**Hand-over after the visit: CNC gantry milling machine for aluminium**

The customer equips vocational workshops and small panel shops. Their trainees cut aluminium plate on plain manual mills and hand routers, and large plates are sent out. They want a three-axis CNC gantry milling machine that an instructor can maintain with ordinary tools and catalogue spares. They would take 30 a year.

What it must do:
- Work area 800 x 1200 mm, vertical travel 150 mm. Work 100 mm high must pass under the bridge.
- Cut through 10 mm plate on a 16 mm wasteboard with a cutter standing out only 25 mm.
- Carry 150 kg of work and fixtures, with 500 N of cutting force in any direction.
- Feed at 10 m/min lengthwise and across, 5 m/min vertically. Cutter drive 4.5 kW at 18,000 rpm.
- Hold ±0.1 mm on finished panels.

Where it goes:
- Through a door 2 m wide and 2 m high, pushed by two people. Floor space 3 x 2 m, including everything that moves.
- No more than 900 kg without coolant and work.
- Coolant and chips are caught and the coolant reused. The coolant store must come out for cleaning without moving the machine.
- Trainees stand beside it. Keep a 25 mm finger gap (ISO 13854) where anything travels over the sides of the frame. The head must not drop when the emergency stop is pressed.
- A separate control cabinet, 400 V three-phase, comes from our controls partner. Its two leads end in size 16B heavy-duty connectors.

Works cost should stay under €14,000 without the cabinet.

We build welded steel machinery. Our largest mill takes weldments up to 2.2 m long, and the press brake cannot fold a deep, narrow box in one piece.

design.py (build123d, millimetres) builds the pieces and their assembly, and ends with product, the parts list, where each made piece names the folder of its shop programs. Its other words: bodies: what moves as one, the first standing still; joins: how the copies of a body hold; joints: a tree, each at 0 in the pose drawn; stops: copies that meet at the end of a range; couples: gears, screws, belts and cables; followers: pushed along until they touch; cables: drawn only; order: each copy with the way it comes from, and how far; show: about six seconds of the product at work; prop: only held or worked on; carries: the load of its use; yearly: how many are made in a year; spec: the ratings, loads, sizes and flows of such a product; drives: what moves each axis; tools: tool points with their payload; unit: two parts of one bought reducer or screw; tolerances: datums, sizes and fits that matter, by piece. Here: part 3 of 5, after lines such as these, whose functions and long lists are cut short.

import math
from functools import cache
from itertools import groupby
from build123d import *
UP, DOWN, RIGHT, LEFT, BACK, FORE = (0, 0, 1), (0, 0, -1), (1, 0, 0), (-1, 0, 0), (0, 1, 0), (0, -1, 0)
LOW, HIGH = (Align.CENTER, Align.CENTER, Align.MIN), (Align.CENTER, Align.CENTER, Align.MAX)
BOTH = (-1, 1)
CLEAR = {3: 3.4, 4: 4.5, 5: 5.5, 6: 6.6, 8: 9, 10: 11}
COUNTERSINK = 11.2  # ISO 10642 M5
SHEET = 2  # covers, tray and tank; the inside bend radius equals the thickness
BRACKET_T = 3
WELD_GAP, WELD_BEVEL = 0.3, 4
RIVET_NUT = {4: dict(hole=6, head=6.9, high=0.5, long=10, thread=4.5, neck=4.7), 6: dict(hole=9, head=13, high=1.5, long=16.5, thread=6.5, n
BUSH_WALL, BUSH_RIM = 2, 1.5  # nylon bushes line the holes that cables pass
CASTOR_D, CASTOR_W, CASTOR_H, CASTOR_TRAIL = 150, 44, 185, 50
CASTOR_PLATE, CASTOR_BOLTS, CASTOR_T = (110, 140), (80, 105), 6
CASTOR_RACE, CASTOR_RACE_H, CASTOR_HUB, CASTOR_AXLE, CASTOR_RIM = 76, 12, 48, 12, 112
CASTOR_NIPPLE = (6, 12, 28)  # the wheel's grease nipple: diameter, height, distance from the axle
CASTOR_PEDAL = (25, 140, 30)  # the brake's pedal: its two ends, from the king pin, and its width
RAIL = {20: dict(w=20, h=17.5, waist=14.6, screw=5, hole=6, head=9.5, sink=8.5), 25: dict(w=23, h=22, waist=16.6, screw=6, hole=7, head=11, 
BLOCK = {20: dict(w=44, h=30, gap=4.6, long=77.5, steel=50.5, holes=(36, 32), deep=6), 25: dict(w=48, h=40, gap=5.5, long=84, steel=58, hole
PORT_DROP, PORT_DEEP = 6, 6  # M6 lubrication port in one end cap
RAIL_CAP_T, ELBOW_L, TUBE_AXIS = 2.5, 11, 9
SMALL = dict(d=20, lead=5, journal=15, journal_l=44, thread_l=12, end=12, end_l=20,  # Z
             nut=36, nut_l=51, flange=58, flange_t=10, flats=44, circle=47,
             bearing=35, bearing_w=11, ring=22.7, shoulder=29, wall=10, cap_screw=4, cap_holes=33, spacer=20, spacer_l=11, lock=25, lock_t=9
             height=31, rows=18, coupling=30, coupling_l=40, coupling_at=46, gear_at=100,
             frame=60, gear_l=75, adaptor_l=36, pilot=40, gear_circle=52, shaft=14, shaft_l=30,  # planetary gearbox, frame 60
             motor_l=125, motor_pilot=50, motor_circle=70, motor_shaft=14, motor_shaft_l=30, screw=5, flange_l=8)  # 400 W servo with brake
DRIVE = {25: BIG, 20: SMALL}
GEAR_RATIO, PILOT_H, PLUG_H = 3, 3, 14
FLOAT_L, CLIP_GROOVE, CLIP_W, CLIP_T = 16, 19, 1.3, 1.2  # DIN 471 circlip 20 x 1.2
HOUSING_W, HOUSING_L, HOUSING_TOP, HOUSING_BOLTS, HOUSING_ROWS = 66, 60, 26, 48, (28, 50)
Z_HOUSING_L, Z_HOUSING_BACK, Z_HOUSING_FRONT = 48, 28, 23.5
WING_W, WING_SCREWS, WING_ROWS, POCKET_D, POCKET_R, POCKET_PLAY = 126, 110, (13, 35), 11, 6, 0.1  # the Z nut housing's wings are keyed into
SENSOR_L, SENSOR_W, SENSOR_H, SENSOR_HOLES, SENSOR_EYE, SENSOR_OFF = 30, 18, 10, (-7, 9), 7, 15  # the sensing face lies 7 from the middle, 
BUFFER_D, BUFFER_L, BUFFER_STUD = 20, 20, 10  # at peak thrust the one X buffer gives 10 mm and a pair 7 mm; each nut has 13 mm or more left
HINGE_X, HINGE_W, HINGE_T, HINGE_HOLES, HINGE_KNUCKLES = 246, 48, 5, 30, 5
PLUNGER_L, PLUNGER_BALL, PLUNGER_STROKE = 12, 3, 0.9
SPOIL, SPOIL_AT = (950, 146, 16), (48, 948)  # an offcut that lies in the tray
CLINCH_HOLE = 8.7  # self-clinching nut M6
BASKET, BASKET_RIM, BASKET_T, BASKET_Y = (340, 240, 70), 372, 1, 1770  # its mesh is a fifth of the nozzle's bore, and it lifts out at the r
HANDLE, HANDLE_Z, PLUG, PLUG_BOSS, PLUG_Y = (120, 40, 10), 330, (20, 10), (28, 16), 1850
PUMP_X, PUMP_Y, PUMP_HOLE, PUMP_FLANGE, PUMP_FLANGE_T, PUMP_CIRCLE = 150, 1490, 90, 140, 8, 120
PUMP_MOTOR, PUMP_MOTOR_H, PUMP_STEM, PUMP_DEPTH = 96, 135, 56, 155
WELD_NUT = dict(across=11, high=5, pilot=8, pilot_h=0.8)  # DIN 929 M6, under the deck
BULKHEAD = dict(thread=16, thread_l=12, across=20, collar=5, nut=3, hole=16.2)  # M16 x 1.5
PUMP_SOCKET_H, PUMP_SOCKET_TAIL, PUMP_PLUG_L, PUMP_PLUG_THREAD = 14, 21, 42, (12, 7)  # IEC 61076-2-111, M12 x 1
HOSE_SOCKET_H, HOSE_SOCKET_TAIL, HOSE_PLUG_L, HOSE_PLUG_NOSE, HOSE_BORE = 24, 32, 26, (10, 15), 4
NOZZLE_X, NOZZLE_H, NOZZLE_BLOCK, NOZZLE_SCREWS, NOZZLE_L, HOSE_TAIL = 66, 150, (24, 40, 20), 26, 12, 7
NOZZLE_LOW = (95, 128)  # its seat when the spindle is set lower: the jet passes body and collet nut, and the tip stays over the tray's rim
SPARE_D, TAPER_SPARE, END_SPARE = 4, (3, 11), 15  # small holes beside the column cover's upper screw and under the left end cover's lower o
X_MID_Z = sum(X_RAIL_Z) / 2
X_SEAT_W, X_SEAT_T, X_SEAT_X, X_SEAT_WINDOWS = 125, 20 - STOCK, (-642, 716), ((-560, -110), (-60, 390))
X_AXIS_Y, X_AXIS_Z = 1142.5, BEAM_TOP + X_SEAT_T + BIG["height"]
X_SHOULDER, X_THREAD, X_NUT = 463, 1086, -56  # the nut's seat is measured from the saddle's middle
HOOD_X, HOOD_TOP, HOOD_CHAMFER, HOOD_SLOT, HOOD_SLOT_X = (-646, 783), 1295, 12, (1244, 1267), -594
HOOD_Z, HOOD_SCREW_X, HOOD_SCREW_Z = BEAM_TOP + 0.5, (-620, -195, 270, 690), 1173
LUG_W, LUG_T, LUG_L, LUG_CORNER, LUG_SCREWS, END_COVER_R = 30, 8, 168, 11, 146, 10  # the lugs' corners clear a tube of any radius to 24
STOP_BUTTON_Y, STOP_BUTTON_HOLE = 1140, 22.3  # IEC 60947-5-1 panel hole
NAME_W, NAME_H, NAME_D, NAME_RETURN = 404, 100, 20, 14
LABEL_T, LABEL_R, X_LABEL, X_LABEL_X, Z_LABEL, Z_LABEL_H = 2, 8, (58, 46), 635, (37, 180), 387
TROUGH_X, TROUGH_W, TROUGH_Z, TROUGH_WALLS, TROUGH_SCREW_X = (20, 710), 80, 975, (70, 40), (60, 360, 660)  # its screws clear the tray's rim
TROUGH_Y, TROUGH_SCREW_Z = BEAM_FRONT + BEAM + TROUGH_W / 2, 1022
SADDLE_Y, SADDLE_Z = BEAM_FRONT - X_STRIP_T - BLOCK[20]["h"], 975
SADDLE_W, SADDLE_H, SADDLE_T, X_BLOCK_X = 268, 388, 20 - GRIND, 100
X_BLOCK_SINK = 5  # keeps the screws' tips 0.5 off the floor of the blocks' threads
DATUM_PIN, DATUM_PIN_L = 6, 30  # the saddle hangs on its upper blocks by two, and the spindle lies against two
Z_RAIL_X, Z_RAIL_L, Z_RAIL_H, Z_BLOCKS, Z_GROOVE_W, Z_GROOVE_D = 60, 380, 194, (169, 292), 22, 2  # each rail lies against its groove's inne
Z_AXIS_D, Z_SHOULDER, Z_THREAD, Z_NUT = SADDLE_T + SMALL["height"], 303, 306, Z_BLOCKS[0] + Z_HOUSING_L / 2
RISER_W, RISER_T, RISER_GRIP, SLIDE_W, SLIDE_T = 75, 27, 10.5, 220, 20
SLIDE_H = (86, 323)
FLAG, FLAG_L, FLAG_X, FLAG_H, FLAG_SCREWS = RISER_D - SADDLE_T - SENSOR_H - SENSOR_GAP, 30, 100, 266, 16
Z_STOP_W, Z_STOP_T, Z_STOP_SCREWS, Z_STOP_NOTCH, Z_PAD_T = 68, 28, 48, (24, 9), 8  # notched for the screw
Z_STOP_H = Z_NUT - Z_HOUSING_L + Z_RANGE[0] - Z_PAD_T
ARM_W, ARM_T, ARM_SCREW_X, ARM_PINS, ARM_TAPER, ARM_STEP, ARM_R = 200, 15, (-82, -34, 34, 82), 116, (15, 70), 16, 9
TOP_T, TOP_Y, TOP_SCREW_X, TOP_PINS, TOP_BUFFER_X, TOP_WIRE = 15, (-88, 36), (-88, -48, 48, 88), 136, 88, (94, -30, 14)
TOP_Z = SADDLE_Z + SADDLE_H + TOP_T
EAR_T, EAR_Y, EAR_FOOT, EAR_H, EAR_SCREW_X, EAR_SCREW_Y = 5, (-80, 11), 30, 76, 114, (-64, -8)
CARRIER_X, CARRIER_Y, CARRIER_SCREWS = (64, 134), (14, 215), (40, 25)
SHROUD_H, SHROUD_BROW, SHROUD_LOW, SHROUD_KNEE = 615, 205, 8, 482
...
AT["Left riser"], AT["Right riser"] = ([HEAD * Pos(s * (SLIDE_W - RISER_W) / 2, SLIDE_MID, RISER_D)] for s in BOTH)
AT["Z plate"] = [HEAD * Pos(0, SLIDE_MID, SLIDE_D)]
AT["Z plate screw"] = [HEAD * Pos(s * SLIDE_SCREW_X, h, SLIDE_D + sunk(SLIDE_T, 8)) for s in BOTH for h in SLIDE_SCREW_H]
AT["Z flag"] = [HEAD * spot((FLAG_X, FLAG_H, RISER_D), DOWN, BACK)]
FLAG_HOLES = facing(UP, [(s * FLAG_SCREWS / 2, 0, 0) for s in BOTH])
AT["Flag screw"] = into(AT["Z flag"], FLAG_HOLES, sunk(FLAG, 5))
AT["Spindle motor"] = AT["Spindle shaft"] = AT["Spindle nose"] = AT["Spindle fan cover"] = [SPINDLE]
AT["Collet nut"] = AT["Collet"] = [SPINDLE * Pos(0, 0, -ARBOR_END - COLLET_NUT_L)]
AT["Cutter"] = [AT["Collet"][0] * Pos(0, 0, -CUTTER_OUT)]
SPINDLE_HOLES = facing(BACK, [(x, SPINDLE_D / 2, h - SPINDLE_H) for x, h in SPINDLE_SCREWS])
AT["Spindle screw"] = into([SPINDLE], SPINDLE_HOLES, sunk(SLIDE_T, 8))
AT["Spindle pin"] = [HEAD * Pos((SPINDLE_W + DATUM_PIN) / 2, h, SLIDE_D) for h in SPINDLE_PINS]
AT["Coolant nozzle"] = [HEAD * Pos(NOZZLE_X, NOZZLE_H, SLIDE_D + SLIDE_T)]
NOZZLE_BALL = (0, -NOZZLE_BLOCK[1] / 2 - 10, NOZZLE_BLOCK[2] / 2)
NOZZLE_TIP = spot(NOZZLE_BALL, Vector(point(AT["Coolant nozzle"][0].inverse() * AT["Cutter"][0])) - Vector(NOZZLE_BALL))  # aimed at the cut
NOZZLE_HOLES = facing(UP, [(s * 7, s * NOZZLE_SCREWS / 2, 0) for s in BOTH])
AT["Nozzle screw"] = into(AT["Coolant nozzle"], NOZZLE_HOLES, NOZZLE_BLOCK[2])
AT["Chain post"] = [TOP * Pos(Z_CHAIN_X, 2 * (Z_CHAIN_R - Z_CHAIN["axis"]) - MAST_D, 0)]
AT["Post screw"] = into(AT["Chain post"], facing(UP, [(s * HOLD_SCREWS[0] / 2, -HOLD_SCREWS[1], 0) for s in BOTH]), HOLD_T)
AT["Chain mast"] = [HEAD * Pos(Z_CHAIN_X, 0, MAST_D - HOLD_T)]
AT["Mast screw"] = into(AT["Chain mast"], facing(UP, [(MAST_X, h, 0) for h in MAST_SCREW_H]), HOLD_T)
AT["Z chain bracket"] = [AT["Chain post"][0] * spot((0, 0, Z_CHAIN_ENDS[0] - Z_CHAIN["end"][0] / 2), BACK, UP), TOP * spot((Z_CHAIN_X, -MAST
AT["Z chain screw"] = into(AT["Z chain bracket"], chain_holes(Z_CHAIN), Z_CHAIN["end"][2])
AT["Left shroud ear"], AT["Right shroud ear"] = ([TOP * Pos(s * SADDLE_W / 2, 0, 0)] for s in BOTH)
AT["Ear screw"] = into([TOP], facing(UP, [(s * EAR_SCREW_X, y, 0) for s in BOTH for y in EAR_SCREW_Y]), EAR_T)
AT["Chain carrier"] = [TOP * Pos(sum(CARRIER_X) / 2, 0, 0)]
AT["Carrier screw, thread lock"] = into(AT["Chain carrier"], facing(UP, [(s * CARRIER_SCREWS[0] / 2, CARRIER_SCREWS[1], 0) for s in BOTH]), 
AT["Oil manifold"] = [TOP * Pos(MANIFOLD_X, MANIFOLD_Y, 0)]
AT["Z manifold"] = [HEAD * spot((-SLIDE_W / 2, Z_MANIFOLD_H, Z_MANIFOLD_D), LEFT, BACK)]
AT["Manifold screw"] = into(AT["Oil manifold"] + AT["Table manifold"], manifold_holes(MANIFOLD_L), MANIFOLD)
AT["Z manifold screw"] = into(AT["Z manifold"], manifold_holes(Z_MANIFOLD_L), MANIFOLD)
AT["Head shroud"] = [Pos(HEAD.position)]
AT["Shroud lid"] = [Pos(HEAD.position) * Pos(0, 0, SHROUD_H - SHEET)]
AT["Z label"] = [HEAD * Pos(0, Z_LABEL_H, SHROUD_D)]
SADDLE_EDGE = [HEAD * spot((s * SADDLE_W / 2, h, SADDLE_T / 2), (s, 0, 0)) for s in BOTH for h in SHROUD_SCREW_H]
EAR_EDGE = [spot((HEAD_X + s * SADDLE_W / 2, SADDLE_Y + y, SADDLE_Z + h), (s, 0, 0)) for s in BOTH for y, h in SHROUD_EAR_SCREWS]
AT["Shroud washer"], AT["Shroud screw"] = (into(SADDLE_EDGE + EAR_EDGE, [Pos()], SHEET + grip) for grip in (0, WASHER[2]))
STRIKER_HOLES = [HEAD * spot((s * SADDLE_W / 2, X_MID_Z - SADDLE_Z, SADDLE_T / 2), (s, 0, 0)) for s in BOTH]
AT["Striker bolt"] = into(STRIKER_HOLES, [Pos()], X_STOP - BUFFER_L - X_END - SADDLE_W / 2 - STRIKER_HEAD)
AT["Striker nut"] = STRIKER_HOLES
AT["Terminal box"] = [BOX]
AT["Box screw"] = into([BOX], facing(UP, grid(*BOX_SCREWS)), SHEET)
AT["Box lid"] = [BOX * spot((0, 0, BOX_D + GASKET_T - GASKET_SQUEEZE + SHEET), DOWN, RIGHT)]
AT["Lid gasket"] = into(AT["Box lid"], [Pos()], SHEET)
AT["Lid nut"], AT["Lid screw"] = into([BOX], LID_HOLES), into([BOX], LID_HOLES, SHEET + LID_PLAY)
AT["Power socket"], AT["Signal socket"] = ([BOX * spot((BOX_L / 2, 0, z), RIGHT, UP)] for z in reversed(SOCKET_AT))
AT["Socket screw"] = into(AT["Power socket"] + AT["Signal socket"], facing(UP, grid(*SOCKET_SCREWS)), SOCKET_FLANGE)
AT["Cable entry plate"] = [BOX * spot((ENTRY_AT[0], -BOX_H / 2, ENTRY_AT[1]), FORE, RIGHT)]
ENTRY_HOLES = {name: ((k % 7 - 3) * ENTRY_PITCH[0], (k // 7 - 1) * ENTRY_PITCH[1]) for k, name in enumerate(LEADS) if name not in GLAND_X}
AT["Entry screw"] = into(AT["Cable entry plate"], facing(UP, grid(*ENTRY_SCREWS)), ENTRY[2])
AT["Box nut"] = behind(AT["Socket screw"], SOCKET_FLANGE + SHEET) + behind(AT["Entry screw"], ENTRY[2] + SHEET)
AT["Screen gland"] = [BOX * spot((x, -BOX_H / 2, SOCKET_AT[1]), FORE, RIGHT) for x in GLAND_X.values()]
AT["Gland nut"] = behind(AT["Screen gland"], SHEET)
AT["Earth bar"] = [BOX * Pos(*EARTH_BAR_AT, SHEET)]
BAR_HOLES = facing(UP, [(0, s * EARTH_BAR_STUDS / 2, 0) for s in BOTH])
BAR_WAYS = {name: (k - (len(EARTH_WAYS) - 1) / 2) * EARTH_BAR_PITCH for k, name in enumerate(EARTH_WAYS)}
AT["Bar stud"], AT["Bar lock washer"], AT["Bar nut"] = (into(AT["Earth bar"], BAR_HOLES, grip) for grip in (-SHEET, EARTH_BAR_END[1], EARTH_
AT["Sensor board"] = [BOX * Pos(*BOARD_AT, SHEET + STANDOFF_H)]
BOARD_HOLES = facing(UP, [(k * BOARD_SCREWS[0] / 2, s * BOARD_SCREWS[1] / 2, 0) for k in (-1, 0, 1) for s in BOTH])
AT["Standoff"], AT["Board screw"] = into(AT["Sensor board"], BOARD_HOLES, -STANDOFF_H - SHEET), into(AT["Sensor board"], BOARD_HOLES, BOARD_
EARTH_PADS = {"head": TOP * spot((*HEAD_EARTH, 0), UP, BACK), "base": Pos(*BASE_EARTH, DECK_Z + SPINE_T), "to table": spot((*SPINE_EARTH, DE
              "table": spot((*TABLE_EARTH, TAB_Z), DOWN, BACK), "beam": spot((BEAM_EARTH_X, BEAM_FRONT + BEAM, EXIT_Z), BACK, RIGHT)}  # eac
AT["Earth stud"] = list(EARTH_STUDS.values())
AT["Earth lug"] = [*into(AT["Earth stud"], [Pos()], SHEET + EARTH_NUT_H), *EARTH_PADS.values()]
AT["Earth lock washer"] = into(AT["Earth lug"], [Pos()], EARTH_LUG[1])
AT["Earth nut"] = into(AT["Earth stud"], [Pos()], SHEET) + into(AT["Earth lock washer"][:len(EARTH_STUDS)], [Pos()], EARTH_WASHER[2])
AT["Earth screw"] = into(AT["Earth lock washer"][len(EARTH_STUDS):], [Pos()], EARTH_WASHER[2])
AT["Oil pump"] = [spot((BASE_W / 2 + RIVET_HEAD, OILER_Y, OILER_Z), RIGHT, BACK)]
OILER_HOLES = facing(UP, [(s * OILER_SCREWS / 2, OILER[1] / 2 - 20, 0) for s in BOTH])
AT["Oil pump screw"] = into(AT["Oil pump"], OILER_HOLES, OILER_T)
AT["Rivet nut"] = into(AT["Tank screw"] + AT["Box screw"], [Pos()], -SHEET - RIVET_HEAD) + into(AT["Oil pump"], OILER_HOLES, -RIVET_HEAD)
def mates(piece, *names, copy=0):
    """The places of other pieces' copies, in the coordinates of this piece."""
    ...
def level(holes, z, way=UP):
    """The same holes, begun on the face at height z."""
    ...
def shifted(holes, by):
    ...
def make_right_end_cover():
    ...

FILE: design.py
@cache
def make_left_end_cover():
    with BuildPart() as cover:
        add(make_right_end_cover())
        drill(mates("Left end cover", "Stop button body"), STOP_BUTTON_HOLE)
        drill([(LUG_SCREWS / 2, -LUG_OFF - END_SPARE, 0)], SPARE_D)
    return cover.part


def hood_line():
    """The outside of the hood's section, from its rear lower edge over to its front lower edge."""
    w, h = X_SEAT_W / 2 + SHEET, HOOD_TOP - HOOD_Z
    return mirrored([(w, 0), (w, h - HOOD_CHAMFER), (w - HOOD_CHAMFER, h)])


@cache
def make_hood():
    with BuildPart() as hood:
        with BuildSketch(Plane.YZ.offset(HOOD_X[0])):
            add(bent_section(hood_line()))
        extrude(amount=HOOD_X[1] - HOOD_X[0])
        with BuildSketch(Plane.XZ):  # the slot that the saddle's arm runs in, and the opening under it
            Polygon((HOOD_X[0], 0), (HOOD_X[1], 0), (HOOD_X[1], HOOD_SLOT[1] - HOOD_Z), (HOOD_SLOT_X, HOOD_SLOT[1] - HOOD_Z),
                    (HOOD_SLOT_X, HOOD_SLOT[0] + WELD_GAP - HOOD_Z), (HOOD_X[0], HOOD_SLOT[0] + WELD_GAP - HOOD_Z), align=None)
        extrude(amount=X_SEAT_W, mode=Mode.SUBTRACT)
        drill(mates("Hood", "Hood screw"), CLEAR[6], 2 * SHEET)
    return hood.part


@cache
def make_hood_end():
    """The left one is welded into the hood. The right one is welded to the hood's front, and the hood slides off it to the left."""
    with BuildPart() as end:
        with BuildSketch() as outline:
            Polygon(*[(x if x > 0 else x - WELD_GAP, y) for x, y in beside(hood_line(), SHEET + WELD_GAP)], align=None)
            fillet(outline.vertices(), SHEET)
        extrude(amount=SHEET)
    return end.part


@cache
def make_hood_front():
    with BuildPart() as front:
        with Locations((HOOD_X[0], 0, 0)):
            Box(HOOD_X[1] - HOOD_X[0], HOOD_SLOT[0] - HOOD_Z, SHEET, align=Align.MIN)
        drill(mates("Hood front", "Hood front screw"), CLEAR[6])
    return front.part


@cache
def make_name_plate():
    w = NAME_W / 2
    with BuildPart() as plate:
        extrude(bent_section([(NAME_RETURN - w, 0), (-w, 0), (-w, -NAME_D), (w, -NAME_D), (w, 0), (w - NAME_RETURN, 0)], SHEET / 2), amount=NAME_H / 2, both=True)
    return plate.part


def label(size):
    with BuildPart() as plate:
        with BuildSketch():
            RectangleRounded(*size, LABEL_R)
        extrude(amount=LABEL_T)
    return plate.part


@cache
def make_x_label():
    return label(X_LABEL)


@cache
def make_z_label():
    return label(Z_LABEL)


@cache
def make_chain_trough():
    w = TROUGH_W / 2
    with BuildPart() as trough:
        with BuildSketch(Plane.YZ.offset(TROUGH_X[0])):
            add(bent_section([(-w, TROUGH_WALLS[0]), (-w, 0), (w, 0), (w, TROUGH_WALLS[1])]))
        extrude(amount=TROUGH_X[1] - TROUGH_X[0])
        drill(mates("Chain trough", "Trough screw"), CLEAR[6], 2 * SHEET)
        drill(level(mates("Chain trough", AT["Chain screw"][:2]), 0), CLEAR[4], 2 * SHEET)
    return trough.part

# ================================================================ head
@cache
def make_saddle():
    with BuildPart() as saddle:
        Box(SADDLE_W, SADDLE_H, SADDLE_T, align=(Align.CENTER, Align.MIN, Align.MIN))
        with Locations(*[(s * (Z_RAIL_X + (Z_GROOVE_W - RAIL[20]["w"]) / 2), 0, SADDLE_T) for s in BOTH]):
            Box(Z_GROOVE_W, SADDLE_H, Z_GROOVE_D, align=(Align.CENTER, Align.MIN, Align.MAX), mode=Mode.SUBTRACT)
        counterbore(level(mates("Saddle", "X block screw"), SADDLE_T), 5, X_BLOCK_SINK)
        counterbore(level(mates("Saddle", "Arm screw"), SADDLE_T), 8)
        counterbore(level(mates("Saddle", "Z fixed block screw", "Z stop screw"), 0, DOWN), 8)
        drill(mates("Saddle", "Saddle pin", "Z block dowel"), 6)  # H7
        drill(mates("Saddle", "Arm dowel"), 8)  # H7
        drill(mates("Saddle", into([TOP], TOP_DOWELS)), 6, 16)  # H7
        tap(level(mates("Saddle", "Z rail screw"), SADDLE_T - Z_GROOVE_D), 5, 10)
        tap(level(mates("Saddle", "Z sensor screw"), SADDLE_T), 3, 7)
        tap(shifted(mates("Saddle", "Top plate screw"), -sunk(TOP_T, 8)), 8, 16)
        tap(mates("Saddle", SADDLE_EDGE), 5, 9)
        tap(mates("Saddle", STRIKER_HOLES), 8, 16)
    return saddle.part


@cache
def make_saddle_arm():
    w, pad, far = ARM_W / 2, X_AXIS_Y - HOUSING_W / 2 - SADDLE_Y, X_AXIS_Y + HOUSING_W / 2 - SADDLE_Y
    left, neck = X_NUT - HOUSING_L, (X_NUT + ARM_STEP, ARM_TAPER[1])
    with BuildPart() as arm:
        with BuildSketch() as outline:  # a wide root that runs in the hood's slot, and a pad over the nut housing
            Polygon((-w, 0), (w, 0), (w, ARM_TAPER[0]), neck, (neck[0], far), (left, far), (left, pad), (-w, pad), align=None)
            fillet(near(outline, [(-w, pad), neck]), ARM_R)
        extrude(amount=ARM_T)
        counterbore(level(mates("Saddle arm", "X housing screw"), ARM_T), 8)
        tap(ARM_HOLES, 8, 16)
        drill(ARM_DOWELS, 8, 15)  # H7
    return arm.part


@cache
def make_top_plate():
    with BuildPart() as plate:
        with Locations((0, TOP_Y[0], 0)):
            Box(SADDLE_W, TOP_Y[1] - TOP_Y[0], TOP_T, align=(Align.CENTER, Align.MIN, Align.MAX))
        drill([(0, -Z_AXIS_D, 0)], SMALL["pilot"])  # H7, for the gearbox's pilot
        lead_in(plate, SMALL["pilot"], 0)
        drill(mates("Top plate", "Z gearbox screw"), CLEAR[SMALL["screw"]])
        counterbore(level(mates("Top plate", "Top plate screw"), 0), 8)
        drill(mates("Top plate", "Z buffer"), 6)
        drill(TOP_DOWELS, 6)  # H7
        drill(mates("Top plate", "Ear screw", "Post screw", "Carrier screw, thread lock", [EARTH_PADS["head"]], AT["Manifold screw"][:2]), 5)
        drill([TOP_WIRE[:2]], TOP_WIRE[2])
    return plate.part


def riser(name, side):
    with BuildPart() as bar:
        Box(RISER_W, SLIDE_H[1] - SLIDE_H[0], RISER_T, align=LOW)
        with BuildSketch(Plane.XY.offset(RISER_T)):  # the pocket for a wing of the nut housing
            with Locations((-BOTH[side] * (SLIDE_W - RISER_W) / 2, Z_BLOCKS[0] - SLIDE_MID)):
                RectangleRounded(WING_W + 2 * POCKET_R, Z_HOUSING_L + POCKET_PLAY, POCKET_R)
        extrude(amount=-POCKET_D, mode=Mode.SUBTRACT)
        counterbore(level(mates(name, AT["Z block screw"][8 * side:8 * side + 8]), RISER_T), 5, RISER_T - RISER_GRIP)
        drill(mates(name, AT["Z plate screw"][4 * side:4 * side + 4]), 8)
        drill(mates(name, AT["Z housing screw"][2 * side:2 * side + 2]), 6)
        if side:
            drill(mates(name, "Flag screw"), 5)
        else:
            tap(shifted(mates(name, "Z manifold screw"), -MANIFOLD), 5, 14)
    return bar.part


@cache
def make_left_riser():
    return riser("Left riser", 0)


@cache
def make_right_riser():
    return riser("Right riser", 1)


@cache
def make_z_plate():
    """It carries only the spindle and its lines: slackened from the front it trams it, and comes off with it."""
    with BuildPart() as plate:
        Box(SLIDE_W, SLIDE_H[1] - SLIDE_H[0], SLIDE_T, align=LOW)
        counterbore(level(mates("Z plate", "Z plate screw"), SLIDE_T), 8)
        drill(mates("Z plate", "Spindle pin"), DATUM_PIN)  # H7
        for drop in (0, SPINDLE_DROP):
            counterbore([Pos(0, -drop, 0) * hole for hole in level(mates("Z plate", "Spindle screw"), 0, DOWN)], 8)
        second_seat = [Pos(NOZZLE_LOW[0] - NOZZLE_X, NOZZLE_LOW[1] - NOZZLE_H, 0) * hole for hole in mates("Z plate", "Nozzle screw")]
        tap(level(mates("Z plate", "Nozzle screw", "Mast screw") + second_seat, SLIDE_T), 5, 13)
    return plate.part


@cache
def make_z_flag():
    with BuildPart() as flag:
        Box(FLAG_L, FLAG, FLAG, align=LOW)
        counterbore(level(FLAG_HOLES, FLAG), 5)
    return flag.part


@cache
def make_z_stop_bar():
    with BuildPart() as bar:
        Box(Z_STOP_W, Z_STOP_H, Z_STOP_T, align=LOW)
        with Locations((0, 0, Z_STOP_T)):
            Box(Z_STOP_NOTCH[0], Z_STOP_H, Z_STOP_NOTCH[1], align=HIGH, mode=Mode.SUBTRACT)
        tap(Z_STOP_HOLES, 8, 16)
    return bar.part


@cache
def make_z_stop_pad():
    with BuildPart() as pad:
        Box(Z_STOP_W, Z_STOP_T, Z_PAD_T, align=LOW)
        with Locations((0, Z_STOP_T / 2, 0)):
            Box(*Z_STOP_NOTCH, Z_PAD_T, align=(Align.CENTER, Align.MAX, Align.MIN), mode=Mode.SUBTRACT)
    return pad.part


def shroud_ear(name, side):
    line = [(-side * EAR_FOOT, 0), (0, 0), (0, EAR_H)][::side]
    with BuildPart() as ear:
        with BuildSketch(Plane.XZ.offset(-EAR_Y[0])):
            add(bent_section(line, EAR_T))
        extrude(amount=EAR_Y[0] - EAR_Y[1])
        drill(mates(name, AT["Ear screw"][side + 1:side + 3]), CLEAR[5], 2 * EAR_T)
        drill(mates(name, EAR_EDGE[3:] if side > 0 else EAR_EDGE[:3]), 5, 2 * EAR_T)
    return ear.part


@cache
def make_left_shroud_ear():
    return shroud_ear("Left shroud ear", -1)


@cache
def make_right_shroud_ear():
    return shroud_ear("Right shroud ear", 1)


@cache
def make_chain_carrier():
    drop, end = CARRIER_Z - TOP_Z, TROUGH_Y + TROUGH_W / 2 - SADDLE_Y
    with BuildPart() as carrier:
        with BuildSketch(Plane.YZ):
            add(bent_section([(CARRIER_Y[0], 0), (CARRIER_Y[1], 0), (CARRIER_Y[1], drop), (end, drop)], BRACKET_T))
        extrude(amount=(CARRIER_X[1] - CARRIER_X[0]) / 2, both=True)
        drill(mates("Chain carrier", "Carrier screw, thread lock"), CLEAR[5], 2 * BRACKET_T)
        drill(level(mates("Chain carrier", AT["Chain screw"][2:]), drop), CLEAR[4], 2 * BRACKET_T)
    return carrier.part


@cache
def make_chain_post():
    with BuildPart() as post:
        with BuildSketch(Plane.YZ):
            add(bent_section([(-HOLD_FOOT, 0), (0, 0), (0, Z_CHAIN_ENDS[0])], HOLD_T))
        extrude(amount=HOLD_W / 2, both=True)
        drill(mates("Chain post", "Post screw"), CLEAR[5], 2 * HOLD_T)
        drill(mates("Chain post", AT["Z chain screw"][:2]), 4, 3 * HOLD_T)
    return post.part


@cache
def make_chain_mast():
    """Narrow beside the spindle, and as wide as the chain's bracket above it."""
    w, top = HOLD_W / 2, SADDLE_H + TOP_T + Z_CHAIN_ENDS[1]
    with BuildPart() as mast:
        with BuildSketch() as outline:
            Polygon((w - MAST_W, MAST_FOOT), (w, MAST_FOOT), (w, top), (-w, top), (-w, top - MAST_HEAD), (w - MAST_W, top - MAST_HEAD - HOLD_W + MAST_W), align=None)
            fillet(outline.vertices(), 3)
        extrude(amount=HOLD_T)
        drill(mates("Chain mast", "Mast screw"), CLEAR[5])
        drill(mates("Chain mast", AT["Z chain screw"][2:]), 4)
    return mast.part


def shroud_line(rear):
    """The outside of the shroud's section, from its left rear edge round the front."""
    w = SADDLE_W / 2 + SHEET
    return mirrored([(-w, rear), (-w, -SHROUD_BEND), (-SHROUD_FACE / 2, -SHROUD_D)])


@cache
def make_head_shroud():
    front = -SHROUD_D - 1
    with BuildPart() as shroud:
        extrude(bent_section(shroud_line(SHROUD_REAR)), amount=SHROUD_H)
        with BuildSketch(Plane.YZ) as side:
            Polygon((-SHROUD_CHEEK, SHROUD_LOW), (0, SHROUD_LOW), (0, SHROUD_BROW), (SHROUD_REAR, SHROUD_BROW), (SHROUD_REAR, SHROUD_KNEE),
                    (0, SHROUD_H), (front, SHROUD_H), (front, SHROUD_BROW), (-SHROUD_CHEEK, SHROUD_BROW), align=None)
            fillet(near(side, [(-SHROUD_CHEEK, SHROUD_LOW)]), SHROUD_R[0])
            fillet(near(side, [(-SHROUD_CHEEK, SHROUD_BROW)]), SHROUD_R[1])
            fillet(near(side, [(0, SHROUD_LOW), (0, SHROUD_BROW), (SHROUD_REAR, SHROUD_BROW)]), SHROUD_R[2])
            with Locations((0, X_MID_Z - SADDLE_Z)):  # the shroud comes off past the strikers
                RectangleRounded(SADDLE_T + STRIKER_NOTCH, STRIKER_NOTCH, 3, mode=Mode.SUBTRACT)
        extrude(amount=SADDLE_W, both=True, mode=Mode.INTERSECT)
        drill(mates("Head shroud", "Shroud screw"), CLEAR[6], 2 * SHEET)
    return shroud.part


@cache
def make_shroud_lid():
    with BuildPart() as lid:
        with BuildSketch() as outline:
            Polygon(*beside(shroud_line(0), SHEET), align=None)
            fillet(outline.vertices(), SHEET)
        extrude(amount=SHEET)
    return lid.part


# ================================================================ terminal box
@cache
def make_terminal_box():
    with BuildPart() as box:
        add(pan(BOX_L, BOX_H, BOX_D))
        for name, cut in (("Power socket", SOCKET_CUT), ("Signal socket", SOCKET_CUT), ("Cable entry plate", ENTRY_CUT)):
            with BuildSketch(Plane(mates("Terminal box", name)[0])):
                RectangleRounded(*cut, 3)
            extrude(amount=-SHEET, mode=Mode.SUBTRACT)
        drill(mates("Terminal box", "Box screw"), CLEAR[6], 2 * SHEET)
        drill(mates("Terminal box", "Standoff"), 4.2, 2 * SHEET)
        drill(mates("Terminal box", AT["Earth stud"][:-1], "Bar stud"), 5, 2 * SHEET)
        drill(mates("Terminal box", "Screen gland"), GLAND["hole"], 2 * SHEET)
        drill(mates("Terminal box", "Box nut"), CLEAR[4], 2 * SHEET)
        drill(mates("Terminal box", "Lid nut"), RIVET_NUT[4]["hole"], 2 * SHEET)
    return box.part

@cache
def make_box_lid():
    with BuildPart() as lid:
        add(pan(BOX_L + 2 * (SHEET + LID_PLAY), BOX_H + 2 * (SHEET + LID_PLAY), LID_H))
        drill(mates("Box lid", "Lid screw", AT["Earth stud"][-1:]), 5, 2 * SHEET)
    return lid.part


@cache
def make_lid_gasket():
    with BuildPart() as gasket:
        with BuildSketch():
            RectangleRounded(BOX_L - 1, BOX_H - 1, 2)
            RectangleRounded(BOX_L - 1 - 2 * GASKET_W, BOX_H - 1 - 2 * GASKET_W, 2, mode=Mode.SUBTRACT)
        extrude(amount=GASKET_T)
    return gasket.part


@cache
def make_sensor_board():
    with BuildPart() as board:
        with BuildSketch():
            RectangleRounded(*BOARD, BOARD_R)
        extrude(amount=BOARD_T)
        drill(BOARD_HOLES, 3.2)
    return board.part


# ================================================================ bought parts
def shank(d, length):
    with BuildPart() as stem:
        rod(d, 0, -length)
        chamfer(stem.edges().sort_by(Axis.Z)[0], min(0.6, 0.12 * d))
    return stem.part


def socket(across, top, depth):
    with BuildPart() as key:
        with BuildSketch(Plane.XY.offset(top)):
            RegularPolygon(across / 2, 6, major_radius=False)
        extrude(amount=-depth)
    return key.part


@cache
def make_cap_screw(d, length):  # ISO 4762
    head, key = {3: (5.5, 2.5), 4: (7, 3), 5: (8.5, 4), 6: (10, 5), 8: (13, 6), 10: (16, 8)}[d]
    with BuildPart() as screw:
        rod(head, 0, d)
        chamfer(screw.edges().sort_by(Axis.Z)[-1], 0.08 * d)
        add(shank(d, length))
        add(socket(key, d, 0.55 * d), mode=Mode.SUBTRACT)
    return screw.part


@cache
def make_button_screw(d, length):  # ISO 7380
    head, high, key = {4: (7.6, 2.2, 2.5), 5: (9.5, 2.75, 3), 6: (10.5, 3.3, 4)}[d]
    with BuildPart() as screw:
        with BuildSketch(Plane.XZ):
            with BuildLine():
                Polyline((0.4 * d, high), (0, high), (0, 0), (head / 2, 0), (head / 2, 0.15 * high))
                RadiusArc((head / 2, 0.15 * high), (0.4 * d, high), -d)
            make_face()
        revolve()
        add(shank(d, length))
        add(socket(key, high, 0.6 * high), mode=Mode.SUBTRACT)
    return screw.part


@cache
def make_countersunk_screw(d, length):  # ISO 10642
    with BuildPart() as screw:
        Cone(d / 2, COUNTERSINK / 2, (COUNTERSINK - d) / 2, align=HIGH)
        add(shank(d, length))
        add(socket(3, 0, 2.2), mode=Mode.SUBTRACT)
    return screw.part


@cache
def make_clinch_nut():  # M6
    with BuildPart() as nut:
        rod(11, 0, 4)
        rod(CLINCH_HOLE, 0, -0.9)
        Hole(6 / 2)
    return nut.part


@cache
def make_striker_bolt():  # ISO 4017 M8
    with BuildPart() as bolt:
        add(socket(13, STRIKER_HEAD, STRIKER_HEAD))
        add(shank(8, STRIKER_L))
    return bolt.part


@cache
def make_nut(d, insert=0):  # ISO 4032; with a nylon insert, ISO 10511
    across, high = {4: (7, 3.2), 5: (8, 4.7), 6: (10, 5.2), 8: (13, 6.8)}[d]
    with BuildPart() as nut:
        add(socket(across, high, high))
        if insert:
            rod(0.9 * across, high, high + insert)
        Hole(d / 2)
    return nut.part


@cache
def make_weld_nut():
    with BuildPart() as nut:
        add(socket(WELD_NUT["across"], WELD_NUT["high"], WELD_NUT["high"]))
        rod(WELD_NUT["pilot"] - 0.1, 0, -WELD_NUT["pilot_h"])
        Hole(6 / 2)
    return nut.part


def make_panel_nut(fitting):
    with BuildPart() as nut:
        add(socket(fitting["across"], fitting["nut"], fitting["nut"]))
        Hole(fitting["thread"] / 2)
    return nut.part


def panel_thread(fitting):
    """The hexagon that seats on a panel, and the thread that goes through it."""
    with BuildPart() as body:
        add(socket(fitting["across"], fitting["collar"], fitting["collar"]))
        add(shank(fitting["thread"], fitting["thread_l"]))
    return body.part


@cache
def make_screen_gland():
    """Its seal and the spring that grips the screen are not drawn."""
    with BuildPart() as gland:
        add(panel_thread(GLAND))
        rod(GLAND["neck"], 0, GLAND["high"])
        fillet(gland.edges().sort_by(Axis.Z)[-1], 3)
        add(socket(GLAND["across"], GLAND["high"] - 4, 2 * GLAND["collar"]))  # the dome nut
        Hole(GLAND["bore"] / 2)
    return gland.part


@cache
def make_pump_socket():
    """The live half has the tubes."""
    d, length = PUMP_PLUG_THREAD
    with BuildPart() as body:
        add(panel_thread(BULKHEAD))
        rod(d + 3, 0, PUMP_SOCKET_H)
        rod(d, 0, -PUMP_SOCKET_TAIL)  # its lead is moulded in
        rod(d, PUMP_SOCKET_H, PUMP_SOCKET_H - length - 1, Mode.SUBTRACT)
    return body.part


@cache
def make_pump_plug():
    with BuildPart() as plug:
        add(shank(*PUMP_PLUG_THREAD))
        for d, share in ((20, 0.3), (18, 0.8), (14, 1)):  # coupling ring, grip and gland
            rod(d, 0, share * PUMP_PLUG_L)
    return plug.part


@cache
def make_hose_socket():
    """Both halves shut as they part; their valves are not drawn."""
    d, length = HOSE_PLUG_NOSE
    with BuildPart() as body:
        add(panel_thread(BULKHEAD))
        rod(BULKHEAD["across"] - 1, 0, HOSE_SOCKET_H)  # the sleeve that lets the plug go
        rod(HOSE_TAIL, 0, -HOSE_SOCKET_TAIL)
        rod(d, HOSE_SOCKET_H, HOSE_SOCKET_H - length - 1, Mode.SUBTRACT)
        Hole(HOSE_BORE / 2)
    return body.part


@cache
def make_hose_plug():
    with BuildPart() as plug:
        add(shank(*HOSE_PLUG_NOSE))
        add(socket(14, 8, 8))
        rod(HOSE_TAIL, 0, HOSE_PLUG_L)
        Hole(HOSE_BORE / 2)
    return plug.part


@cache
def make_earth_bar():
    w, length, h = EARTH_BAR
    with BuildPart() as bar:
        Box(w, length, EARTH_BAR_END[1], align=LOW)
        Box(w, length - 2 * EARTH_BAR_END[0], h, align=LOW)
        with Locations(*[(0, y, h) for y in BAR_WAYS.values()]):  # the heads of its clamping screws
            Cylinder(3, 3, align=LOW)
        drill(facing(RIGHT, [(0, y, h / 2) for y in BAR_WAYS.values()]), CLEAR[4])
        drill(BAR_HOLES, CLEAR[5])
    return bar.part


@cache
def make_rivet_nut(d):
    """Drawn before it is set, without the fold of its neck."""
    n = RIVET_NUT[d]
    with BuildPart() as nut:
        rod(n["hole"] - 0.1, 0, -n["long"])
        chamfer(nut.edges().sort_by(Axis.Z)[0], 0.4)
        rod(n["head"], 0, n["high"])
        rod(n["neck"], n["high"], n["thread"] - n["long"], Mode.SUBTRACT)
        Hole(d / 2)
    return nut.part


@cache
def make_cable_bush(d, length):
    with BuildPart() as bush:
        rod(d, 0, -length)
        rod(d + 2 * BUSH_RIM, 0, BUSH_WALL)
        Hole(d / 2 - BUSH_WALL)
        fillet([e for e in bush.edges().filter_by(GeomType.CIRCLE) if e.radius < d / 2 - 1], 1)
    return bush.part


@cache
def make_sleeve(outside, bore, z0, z1):
    """A plain round part: bearing ring, dowel, standoff or cap."""
    with BuildPart() as sleeve:
        rod(outside, z0, z1)
        if bore:
            Hole(bore / 2)
    return sleeve.part


@cache
def make_dowel(d, length):  # ISO 2338
    with BuildPart() as pin:
        rod(d, 0, length)
        chamfer(pin.edges().filter_by(GeomType.CIRCLE), 0.1 * d)
    return pin.part


def ball_row(size, play=0):
    """The ring that the balls sweep."""
    s = DRIVE[size]
    with BuildPart() as row:
        with Locations((0, 0, s["bearing_w"] / 2)):
            Torus(s["ring"] / 2 + 1, s["bearing_w"] / 4 + play)
    return row.part


@cache
def make_inner_ring(size):
    with BuildPart() as race:
        add(make_sleeve(DRIVE[size]["ring"], DRIVE[size]["journal"], 0, DRIVE[size]["bearing_w"]))
        add(ball_row(size))
    return race.part


@cache
def make_outer_ring(size):
    with BuildPart() as race:
        add(make_sleeve(DRIVE[size]["bearing"], DRIVE[size]["ring"] + 0.1, 0, DRIVE[size]["bearing_w"]))
        add(ball_row(size, 0.03), mode=Mode.SUBTRACT)
    return race.part


@cache
def make_castor_plate():
    crown = CASTOR_RACE_H + 2 * CASTOR_T
    with BuildPart() as plate:
        with BuildSketch():
            RectangleRounded(*CASTOR_PLATE, 10)
        extrude(amount=-CASTOR_T)
        drill(FOOT_HOLES, CLEAR[10])
        rod(CASTOR_RACE - 6, -CASTOR_T, -CASTOR_T - CASTOR_RACE_H / 2)  # upper ball race
        rod(CASTOR_AXLE + 2, -CASTOR_T, -crown - 0.1)  # king pin, riveted under the fork
        rod(2 * CASTOR_AXLE, -crown - 0.1, -crown - 4)
    return plate.part


@cache
def make_castor_fork():
    top, axle, w = -CASTOR_T - CASTOR_RACE_H, CASTOR_D / 2 - CASTOR_H, CASTOR_HUB / 2 + CASTOR_T
    with BuildPart() as fork:
        with BuildSketch(Plane.YZ):
            add(bent_section([(w, -CASTOR_H), (w, top), (-w, top), (-w, -CASTOR_H)], CASTOR_T))
        extrude(amount=CASTOR_D, both=True)
        with BuildSketch(Plane.XZ):
            Polygon((-CASTOR_RACE / 2, top), (-CASTOR_RACE / 2, top - 10), (CASTOR_TRAIL - 13, axle - 12), (CASTOR_TRAIL + 17, axle + 4), (CASTOR_RACE / 2 + 6, top - 22), (CASTOR_RACE / 2, top), align=None)
            with Locations((CASTOR_TRAIL, axle)):
                Circle(18)
        extrude(amount=CASTOR_D, both=True, mode=Mode.INTERSECT)
        rod(CASTOR_RACE, top, top + CASTOR_RACE_H / 2)  # lower ball race
        Hole(CASTOR_AXLE / 2 + 1.1)
        with Locations((CASTOR_PEDAL[0], 0, top - CASTOR_T)):  # the brake's pedal; its shoe is not drawn
            Box(CASTOR_PEDAL[1] - CASTOR_PEDAL[0], CASTOR_PEDAL[2], CASTOR_T, align=(Align.MIN, Align.CENTER, Align.MAX))
        with Locations(spot((CASTOR_TRAIL, 0, axle), FORE)):
            Cylinder(CASTOR_AXLE / 2, 2 * w)
            with Locations((0, 0, w + 2), (0, 0, -w - 2)):  # the axle's heads
                Cylinder(0.8 * CASTOR_AXLE, 4)
    return fork.part


@cache
def make_castor_wheel():
    with BuildPart() as wheel:
        Cylinder(CASTOR_RIM / 2, CASTOR_W - 2)
        for s in BOTH:
            with Locations(spot((0, 0, s * 6), (0, 0, s))):
                Cone(CASTOR_RIM / 2 - 14, CASTOR_RIM / 2 - 6, CASTOR_W / 2 - 6, align=LOW, mode=Mode.SUBTRACT)
        Cylinder(1.8 * CASTOR_AXLE, CASTOR_HUB - 0.4)
        d, h, out = CASTOR_NIPPLE
        with Locations((out / 2, -out, 6)):
            Cylinder(d / 2, h - d / 2, align=LOW)
            with Locations((0, 0, h - d / 2)):
                Sphere(0.55 * d)
        Hole(CASTOR_AXLE / 2 + 0.1)
    return wheel.part


@cache
def make_castor_tyre():
    with BuildPart() as tyre:
        Cylinder(CASTOR_D / 2, CASTOR_W)
        fillet(tyre.edges().filter_by(GeomType.CIRCLE), 9)
        Hole(CASTOR_RIM / 2)
    return tyre.part


def rail_section(size, play=0):
    r = RAIL[size]
    w, n, h = r["w"] / 2 + play, r["waist"] / 2 + play, r["h"]
    with BuildSketch() as section:
        Polygon(*mirrored([(w, -play), (w, 0.45 * h), (n, 0.58 * h), (n, 0.68 * h), (w, 0.8 * h), (w, 0.95 * h + play), (w - 0.05 * h, h + play)]), align=None)
    return section.sketch


@cache
def make_rail(axis):
    size, length, _ = GUIDES[axis]
    r = RAIL[size]
    with BuildPart() as rail:
        with BuildSketch(Plane.YZ):
            add(rail_section(size))
        extrude(amount=length / 2, both=True)
        with Locations(*[(x, 0, r["h"]) for x in rail_holes(length)]):
            CounterBoreHole(r["hole"] / 2, r["head"] / 2, r["sink"])
    return rail.part


@cache
def make_block(size):
    b = BLOCK[size]
    with BuildPart() as block:
        with Locations((0, 0, b["gap"])):
            Box(b["steel"], b["w"], b["h"] - b["gap"], align=LOW)
            Box(b["long"], b["w"] - 1, b["h"] - b["gap"] - 1, align=LOW)  # end caps and seals
        with BuildSketch(Plane.YZ):
            add(rail_section(size, 0.15))
        extrude(amount=b["long"], both=True, mode=Mode.SUBTRACT)
        drill(block_holes(size), RAIL[size]["screw"], b["deep"])
        drill([PORT[size]], 6, PORT_DEEP)
    return block.part


@cache
def make_ball_screw(axis):
    s, length = DRIVE[DRIVES[axis][1]], THREAD[axis]
    with BuildPart() as screw:
        rod(s["d"], 0, length)
        rod(s["journal"], 0, -s["journal_l"])  # k5 under the bearings, threaded at its end for the lock nut
        rod(s["end"], -s["journal_l"], -s["journal_l"] - s["end_l"])
        if axis == "Z":  # its lower end is free and shows; the ball track is drawn as rings
            with BuildSketch(Plane.XZ):
                with Locations(*[(s["d"] / 2 + 0.3, z) for z in range(s["lead"], length, s["lead"])]):
                    Circle(1.6)
            revolve(mode=Mode.SUBTRACT)
        else:
            rod(s["journal"], length, length + s["bearing_w"])
            rod(CLIP_GROOVE, length, length + FLOAT_L)
            rod(s["journal"], length + s["bearing_w"] + CLIP_W, length + FLOAT_L)
    return screw.part


@cache
def make_ball_nut(size):
    s = DRIVE[size]
    with BuildPart() as nut:
        with BuildSketch():
            Circle(s["flange"] / 2)
            Rectangle(s["flange"], s["flats"], mode=Mode.INTERSECT)
        extrude(amount=-s["flange_t"])
        drill(nut_holes(size), CLEAR[6])
        drill([NUT_PORT[size]], 6, PORT_DEEP)
        rod(s["nut"] - 0.02, 0, s["nut_l"] - s["flange_t"])
        chamfer(nut.edges().sort_by(Axis.Z)[-1], 0.8)
        Hole(s["d"] / 2 + 0.2)
    return nut.part


@cache
def make_lock_nut(size):
    s = DRIVE[size]
    with BuildPart() as nut:
        with BuildSketch():
            Circle(s["lock"] / 2)
            with PolarLocations(s["lock"] / 2, 4):
                Rectangle(4, 4, mode=Mode.SUBTRACT)
            Circle(s["journal"] / 2, mode=Mode.SUBTRACT)
        extrude(amount=-s["lock_t"])
    return nut.part


@cache
def make_circlip():
    with BuildPart() as clip:
        with BuildSketch():
            Circle(CLIP_GROOVE / 2 + 2.6)
            Circle(CLIP_GROOVE / 2, mode=Mode.SUBTRACT)
            with Locations((CLIP_GROOVE / 2, 0)):
                Rectangle(8, 3, mode=Mode.SUBTRACT)
        extrude(amount=CLIP_T)
    return clip.part


@cache
def make_coupling(size):
    s = DRIVE[size]
    d, length = s["coupling"], s["coupling_l"]
    with BuildPart() as coupling:
        for z0, z1, step in ((0, -0.38 * length, 0), (0, -length, 3), (-0.62 * length, -length, 0)):  # two clamp hubs and the spider between them
            rod(d - step, z0, z1)
        rod(s["end"], 0, -length / 2, Mode.SUBTRACT)
        rod(s["shaft"], -length / 2, -length, Mode.SUBTRACT)
        with Locations((d / 4, 0, -0.12 * length), (d / 4, 0, -0.88 * length)):  # slits
            Box(d / 2, 1.2, 0.24 * length, mode=Mode.SUBTRACT)
    return coupling.part


def gear_split(size):
    """Where the gearbox's output carrier ends and its input hub begins."""
    return DRIVE[size]["motor_shaft_l"] + 8 - DRIVE[size]["gear_l"]

@cache
def make_gearbox_case(size):
    s = DRIVE[size]
    with BuildPart() as case:
        with BuildSketch(Plane.XY.offset(-s["gear_l"])):
            RectangleRounded(s["frame"], s["frame"], 4)
        extrude(amount=s["adaptor_l"])
        rod(s["frame"] - 1, 0, -s["gear_l"])
        rod(s["pilot"] - 0.02, 0, PILOT_H)
        Hole(s["shaft"] / 2 + 0.05)
        rod(s["frame"] / 2 + 0.2, -s["gear_l"], -10, Mode.SUBTRACT)
        rod(s["motor_pilot"], -s["gear_l"], PILOT_H + 1 - s["gear_l"], Mode.SUBTRACT)
        drill(corners(s["gear_circle"]), s["screw"], 12)
        drill(corners(s["motor_circle"], -s["gear_l"]), s["screw"], 14)
    return case.part


@cache
def make_gearbox_output(size):
    s = DRIVE[size]
    with BuildPart() as carrier:
        rod(s["shaft"], s["shaft_l"], -11)
        rod(s["frame"] / 2, -10.1, gear_split(size) + 0.1)
    return carrier.part


@cache
def make_gearbox_input(size):
    s = DRIVE[size]
    with BuildPart() as hub:
        rod(s["frame"] / 2, gear_split(size), 2 * PILOT_H - s["gear_l"])
        rod(s["motor_shaft"], -s["gear_l"], s["motor_shaft_l"] + 1 - s["gear_l"], Mode.SUBTRACT)
    return hub.part


def plugs(size):
    """The middles of a servo's power and encoder plugs, on its +y side."""
    s = DRIVE[size]
    return [(x * s["frame"] / 5, s["frame"] / 2 + PLUG_H / 2, z) for x, z in ((-1, -s["flange_l"] - 18), (1, 14 - s["motor_l"]))]


@cache
def make_servo_stator(size):
    s = DRIVE[size]
    with BuildPart() as stator:
        with BuildSketch():
            RectangleRounded(s["frame"], s["frame"], 4)
        extrude(amount=-s["motor_l"])
        with BuildSketch(Plane.XY.offset(-s["flange_l"])):  # fluted corners give way to the screws
            with PolarLocations(s["motor_circle"] / 2 - s["screw"] - 1, 4, 45):
                Rectangle(30, 30, align=(Align.MIN, Align.CENTER))
        extrude(amount=-s["motor_l"], mode=Mode.SUBTRACT)
        rod(s["motor_pilot"] - 0.02, 0, PILOT_H)
        drill(corners(s["motor_circle"]), CLEAR[s["screw"]])
        with Locations(*plugs(size)):
            Box(20, PLUG_H, 22)
        rod(s["motor_shaft"] + 0.1, PILOT_H, -20, Mode.SUBTRACT)
        rod(s["frame"] / 2 + 1, -14, 30 - s["motor_l"], Mode.SUBTRACT)
    return stator.part


@cache
def make_servo_rotor(size):
    s = DRIVE[size]
    with BuildPart() as rotor:
        rod(s["motor_shaft"], s["motor_shaft_l"], -20)
        rod(s["frame"] / 2, -14.1, 30.1 - s["motor_l"])
    return rotor.part


@cache
def make_sensor():
    with BuildPart() as sensor:
        Box(SENSOR_L, SENSOR_W, SENSOR_H, align=LOW)
        counterbore(shifted(SENSOR_SCREWS, SENSOR_H), 3)
    return sensor.part


@cache
def make_buffer():
    with BuildPart() as buffer:
        rod(BUFFER_D, 0, BUFFER_L)
        fillet(buffer.edges().sort_by(Axis.Z)[-1], 1)
        add(shank(6, BUFFER_STUD))
    return buffer.part


@cache
def make_spindle_motor():
    with BuildPart() as motor:
        Box(SPINDLE_W, SPINDLE_D, SPINDLE_L, align=LOW)
        chamfer(motor.edges().filter_by(Axis.Z), 3)
        with Locations(*[(s * SPINDLE_W / 2, SPINDLE_D / 2 - 32, 0) for s in BOTH]):  # the extrusion's grooves
            Box(2, 2, SPINDLE_L, align=LOW, mode=Mode.SUBTRACT)
        rod(ARBOR_D + 0.1, 0, 20, Mode.SUBTRACT)
        rod(SPINDLE_W / 2 + 1, 20, SPINDLE_L - 20, Mode.SUBTRACT)
        drill(SPINDLE_HOLES, 8, 16)
        rod(SPINDLE_SOCKET, SPINDLE_L, SPINDLE_L + SPINDLE_FAN + 30)  # the socket for its four-pin plug
    return motor.part


@cache
def make_spindle_nose():
    with BuildPart() as nose:
        with BuildSketch():
            RectangleRounded(NOSE_FLANGE[0], NOSE_FLANGE[0], 5)
        extrude(amount=-NOSE_FLANGE[1])
        for k, (d, _) in enumerate(NOSE):
            rod(d, 0, -sum(length for _, length in NOSE[:k + 1]))
            chamfer(nose.edges().sort_by(Axis.Z)[0], 1)
        Hole(ARBOR_D / 2 + 0.05)
    return nose.part


@cache
def make_spindle_fan_cover():
    with BuildPart() as cover:
        with Locations((0, 0, SPINDLE_L)):
            Box(SPINDLE_W, SPINDLE_D, SPINDLE_FAN, align=LOW)
        fillet(cover.edges().filter_by(Axis.Z), 8)
        with Locations((0, 0, SPINDLE_L + SPINDLE_FAN)):  # air slots
            with PolarLocations(31, 12):
                Box(18, 5, 2 * SPINDLE_FAN, mode=Mode.SUBTRACT)
        rod(SPINDLE_SOCKET + 0.2, SPINDLE_L, SPINDLE_L + SPINDLE_FAN, Mode.SUBTRACT)
    return cover.part


def collet_cone():
    """ER25: 25 across at the mouth, 8 degrees a side."""
    with BuildPart() as cone:
        with Locations((0, 0, 8)):
            Cone(12.5, 12.5 - 26 * math.tan(math.radians(8)), 26, align=LOW)
    return cone.part


@cache
def make_spindle_shaft():
    with BuildPart() as shaft:
        rod(SPINDLE_W / 2, 20.1, SPINDLE_L - 20.1)
        rod(ARBOR_D, 21, -ARBOR_END)
        rod(COLLET_THREAD, 0, 8 - ARBOR_END - COLLET_NUT_L)
        with Locations(*[(0, s * ARBOR_D / 2, ARBOR_L / 2 - ARBOR_END) for s in BOTH]):  # spanner flats
            Box(ARBOR_D, 5, ARBOR_L / 2, mode=Mode.SUBTRACT)
        with Locations((0, 0, -ARBOR_END - COLLET_NUT_L)):
            add(collet_cone(), mode=Mode.SUBTRACT)
    return shaft.part


@cache
def make_collet():
    with BuildPart() as collet:
        add(collet_cone())
        rod(25, 4, 8)
        rod(19, 0, 4)
        Hole(CUTTER_D / 2)  # drawn shut by the nut
        with PolarLocations(9, 4):
            Box(10, 0.6, 56, mode=Mode.SUBTRACT)
    return collet.part


@cache
def make_collet_nut():
    with BuildPart() as nut:
        rod(COLLET_NUT, 0, COLLET_NUT_L - 1)
        chamfer(nut.edges().filter_by(GeomType.CIRCLE), 1.5)
        with PolarLocations(COLLET_NUT / 2, 6):  # for the hook spanner
            Box(4, 5, 16, mode=Mode.SUBTRACT)
        rod(COLLET_THREAD, 4, COLLET_NUT_L, Mode.SUBTRACT)
        Hole(19.2 / 2)
    return nut.part


@cache
def make_cutter():
    with BuildPart() as cutter:
        rod(CUTTER_D, 0, CUTTER_OUT + CUTTER_GRIP)
        with BuildSketch():  # two flutes, drawn straight
            with PolarLocations(CUTTER_D / 2, 2):
                Circle(CUTTER_D / 3)
        extrude(amount=CUTTER_FLUTE, mode=Mode.SUBTRACT)
    return cutter.part


@cache
def make_spoil_board():
    with BuildPart() as board:
        Box(*SPOIL, align=LOW)
    return board.part


@cache
def make_coolant_nozzle():
    w, h, d = NOZZLE_BLOCK
    with BuildPart() as nozzle:
        Box(w, h, d, align=LOW)
        with Locations(spot((0, 0, d / 2), BACK)):
            Cylinder(HOSE_TAIL / 2, h + 24)  # hose tail above, neck below
        with Locations(NOZZLE_BALL):
            Sphere(7)
        with Locations(NOZZLE_TIP):
            Cone(5.5, 2.5, NOZZLE_L, align=LOW)
            Cylinder(1.25, NOZZLE_L, align=LOW, mode=Mode.SUBTRACT)
        with Locations(spot((0, h / 2 + 12, d / 2), BACK)):
            Cylinder(2, h + 23, align=HIGH, mode=Mode.SUBTRACT)
        drill(NOZZLE_HOLES, CLEAR[5])
    return nozzle.part


@cache
def make_coolant_pump():
    with BuildPart() as pump:
        rod(PUMP_FLANGE, 0, PUMP_FLANGE_T)
        drill(corners(PUMP_CIRCLE), CLEAR[6])
        rod(PUMP_MOTOR, 0, PUMP_MOTOR_H)
        rod(PUMP_STEM, 0, -PUMP_DEPTH)
        rod(PUMP_HOLE - 4, 30 - PUMP_DEPTH, -PUMP_DEPTH)  # impeller housing
        with Locations(spot((0, PUMP_MOTOR / 2 - 5, 24), BACK)):  # outlet
            Cylinder(7, 20, align=LOW)
            Cylinder(HOSE_TAIL / 2, 35, align=LOW)
        with Locations((0, PUMP_MOTOR / 2, PUMP_MOTOR_H - 35)):  # terminal box
            Box(50, 40, 40)
    return pump.part


@cache
def make_oil_pump():
    w, h, d = OILER
    with BuildPart() as pump:
        Box(w, h, d, align=LOW)
        fillet(pump.edges().filter_by(Axis.Y).group_by(Axis.Z)[-1], 12)
        with Locations((0, h / 2 - 20, 0)):
            Box(OILER_SCREWS + 20, 40, OILER_T, align=LOW)
        with Locations(spot((0, h / 2, d / 2), BACK)):  # filler cap
            Cylinder(16, 14, align=LOW)
        drill(OILER_HOLES, CLEAR[6], 2 * OILER_T)
    return pump.part


def make_oil_manifold(length, ports):
    with BuildPart() as manifold:
        Box(length, MANIFOLD, MANIFOLD, align=LOW)
        with Locations(*ports):
            Cylinder(5, MANIFOLD_STUB, align=LOW)
        drill(manifold_holes(length), CLEAR[5])
    return manifold.part


@cache
def make_oil_fitting(reach, valve=0):
    """An elbow or a tee for 4 mm tube; valve: the diameter of the body that meters the oil to its port."""
    with BuildPart() as fitting:
        add(shank(6, PORT_DEEP - 1))
        Box(10, 10, 14, align=LOW)
        with Locations(spot((0, 0, TUBE_AXIS), RIGHT)):
            Cylinder(4, reach, align=LOW)
        if valve:
            with Locations(spot((reach / 2, 0, TUBE_AXIS), RIGHT)):
                Cylinder(valve / 2, reach / 3, align=LOW)
    return fitting.part


@cache
def make_chip_basket():
    """Its wire mesh is drawn as sheet."""
    w, length, h = BASKET
    with BuildPart() as basket:
        Box(BASKET_RIM, length, BASKET_T, align=LOW)
        Box(w, length, h, align=HIGH)
        with Locations((0, 0, BASKET_T)):
            Box(w - 2 * BASKET_T, length - 2 * BASKET_T, h, align=HIGH, mode=Mode.SUBTRACT)
    return basket.part


@cache
def make_tank_handle():
    w, h, d = HANDLE
    with BuildPart() as handle:
        with BuildLine(Plane.XZ) as bow:
            FilletPolyline((-w / 2, 0), (-w / 2, h), (w / 2, h), (w / 2, 0), radius=1.5 * d)
        with BuildSketch():
            with Locations((-w / 2, 0)):
                Circle(d / 2)
        sweep(path=bow.line)
    return handle.part


@cache
def make_drain_plug():  # DIN 906
    with BuildPart() as plug:
        add(shank(*PLUG))
        add(socket(PLUG[0] / 2, 0, PLUG[1] / 2), mode=Mode.SUBTRACT)
    return plug.part


@cache
def make_hinge_leaf(side):
    """side 1: the leaf on the flap; -1: the leaf on the tray, which holds the pin."""
    step, knuckle = HINGE_W / HINGE_KNUCKLES, Plane.YZ.shift_origin((0, 0, HINGE_T))
    with BuildPart() as leaf:
        with BuildSketch() as outline:
            with Locations((0, side * (HINGE_W / 4 + 0.1))):
                RectangleRounded(HINGE_W, HINGE_W / 2 - 0.2, 3)
        extrude(amount=HINGE_T)
        for k in range(HINGE_KNUCKLES):
            with Locations(knuckle.offset((k + 0.5) * step - HINGE_W / 2)):
                if k % 2 == (side > 0):
                    Cylinder(HINGE_T, step - 0.2)
                else:
                    Cylinder(HINGE_T + 0.2, step + 0.2, mode=Mode.SUBTRACT)
        with Locations(knuckle):
            Cylinder(2.05 if side > 0 else 2, HINGE_W, mode=Mode.SUBTRACT if side > 0 else Mode.ADD)
        with Locations(*shifted(LEAF_HOLES[side], HINGE_T)):
            CounterSinkHole(CLEAR[5] / 2, COUNTERSINK / 2, counter_sink_angle=90)
    return leaf.part


@cache
def make_plunger_body():
    with BuildPart() as body:
        add(shank(5, PLUNGER_L))
        rod(PLUNGER_BALL - 0.1, 0, -1, Mode.SUBTRACT)  # the rolled lip keeps the ball
        rod(PLUNGER_BALL + 0.1, -0.2, -0.6 * PLUNGER_L, Mode.SUBTRACT)
        with Locations((0, 0, -PLUNGER_L)):
            Box(10, 0.8, 1.8, mode=Mode.SUBTRACT)
    return body.part


@cache
def make_plunger_ball():
    with BuildPart() as ball:
        Sphere(PLUNGER_BALL / 2)
    return ball.part


@cache
def make_stop_button_body():
    with BuildPart() as body:
        rod(38, 0, 13)
        fillet(body.edges().sort_by(Axis.Z)[-1], 2)
        rod(22, 0, -13)
        rod(18.2, 13, 3, Mode.SUBTRACT)
    return body.part


@cache
def make_stop_button_head():
    with BuildPart() as head:
        rod(36, 18, 36)
        fillet(head.edges().sort_by(Axis.Z)[-1], 6)
        rod(18, 8, 18)
    return head.part


@cache
def make_stop_button_contacts():
    with BuildPart() as contacts:
        with Locations((0, 0, -13)):
            Box(30, 30, 6, align=HIGH)
            with GridLocations(10, 0, 2, 1):
                Box(9.7, 38, 34, align=HIGH)
    return contacts.part


def make_chain_bracket(chain):
    length, w, t = chain["end"]
    with BuildPart() as bracket:
        with BuildSketch(Plane.YZ):
            Rectangle(w, t, align=(Align.CENTER, Align.MIN))
            Rectangle(chain["d"] + 2, chain["axis"], align=(Align.CENTER, Align.MIN))
            with Locations((0, chain["axis"])):
                Circle(chain["d"] / 2 + 1)
                Circle(chain["bore"] / 2, mode=Mode.SUBTRACT)
        extrude(amount=length / 2, both=True)
        drill(chain_holes(chain), CLEAR[4])
    return bracket.part


@cache
def make_socket(rows):
    """The machine's half has the pins: what stays live when it is unplugged lies in the lead's tubes."""
    w, length, h = SOCKET
    with BuildPart() as housing:
        with BuildSketch():
            RectangleRounded(w, length, 4)
        extrude(amount=SOCKET_FLANGE)
        with BuildSketch():
            RectangleRounded(w, length - 20, 4)
        extrude(amount=h)
        with Locations((0, 0, h)):  # the hood's seat
            Box(*SOCKET_CUT, 16, align=HIGH, mode=Mode.SUBTRACT)
        with Locations((0, 0, h - 16)):  # its key and pins
            with Locations((SOCKET_CUT[0] / 2, 20, 0)):
                Box(4, 4, 16, align=LOW)
            with GridLocations(6.5, 7, 4, rows):
                Cylinder(1.25, 12, align=LOW)
        for s in BOTH:  # a locking lever: two pivots, two arms and a grip
            with Locations(*[spot((k * w / 2, s * (LEVER_Y[0] + 6), LEVER_Z), (k, 0, 0)) for k in BOTH]):
                Cylinder(4, (LEVER_W - w) / 2, align=LOW)
            with Locations(*[(k * (LEVER_W / 2 - 2), s * sum(LEVER_Y) / 2, LEVER_Z) for k in BOTH]):
                Box(2, LEVER_Y[1] - LEVER_Y[0], 12)
            with Locations((0, s * (LEVER_Y[1] - 1), LEVER_Z)):
                Box(LEVER_W - 2, 2, 12)
        Box(SOCKET_CUT[0] - 3, SOCKET_CUT[1] - 3, 15, align=HIGH)  # the insert's terminals, inside the box
        drill(grid(*SOCKET_SCREWS), CLEAR[4])
    return housing.part


@cache
def make_earth_stud():
    with BuildPart() as stud:
        with Locations(spot((0, 0, 0), DOWN)):
            add(shank(5, EARTH_L))
    return stud.part


@cache
def make_earth_lug():
    d, t, reach = EARTH_LUG
    with BuildPart() as lug:
        rod(d, 0, t)
        Box(reach / 2, 3.4, t, align=(Align.MIN, Align.CENTER, Align.MIN))
        with Locations(spot((reach, 0, 2), RIGHT)):  # the crimped barrel
            Cylinder(2, reach - 7, align=HIGH)
            Cylinder(1.2, reach - 10, align=HIGH, mode=Mode.SUBTRACT)
        Hole(5.3 / 2)
    return lug.part


@cache
def make_cable_entry_plate():
    with BuildPart() as plate:
        with BuildSketch():
            RectangleRounded(*ENTRY[:2], 6)
        extrude(amount=ENTRY[2])
        for name, at in ENTRY_HOLES.items():
            drill([at], LEADS[name] + 0.4)
        drill(grid(*ENTRY_SCREWS), CLEAR[4])
    return plate.part
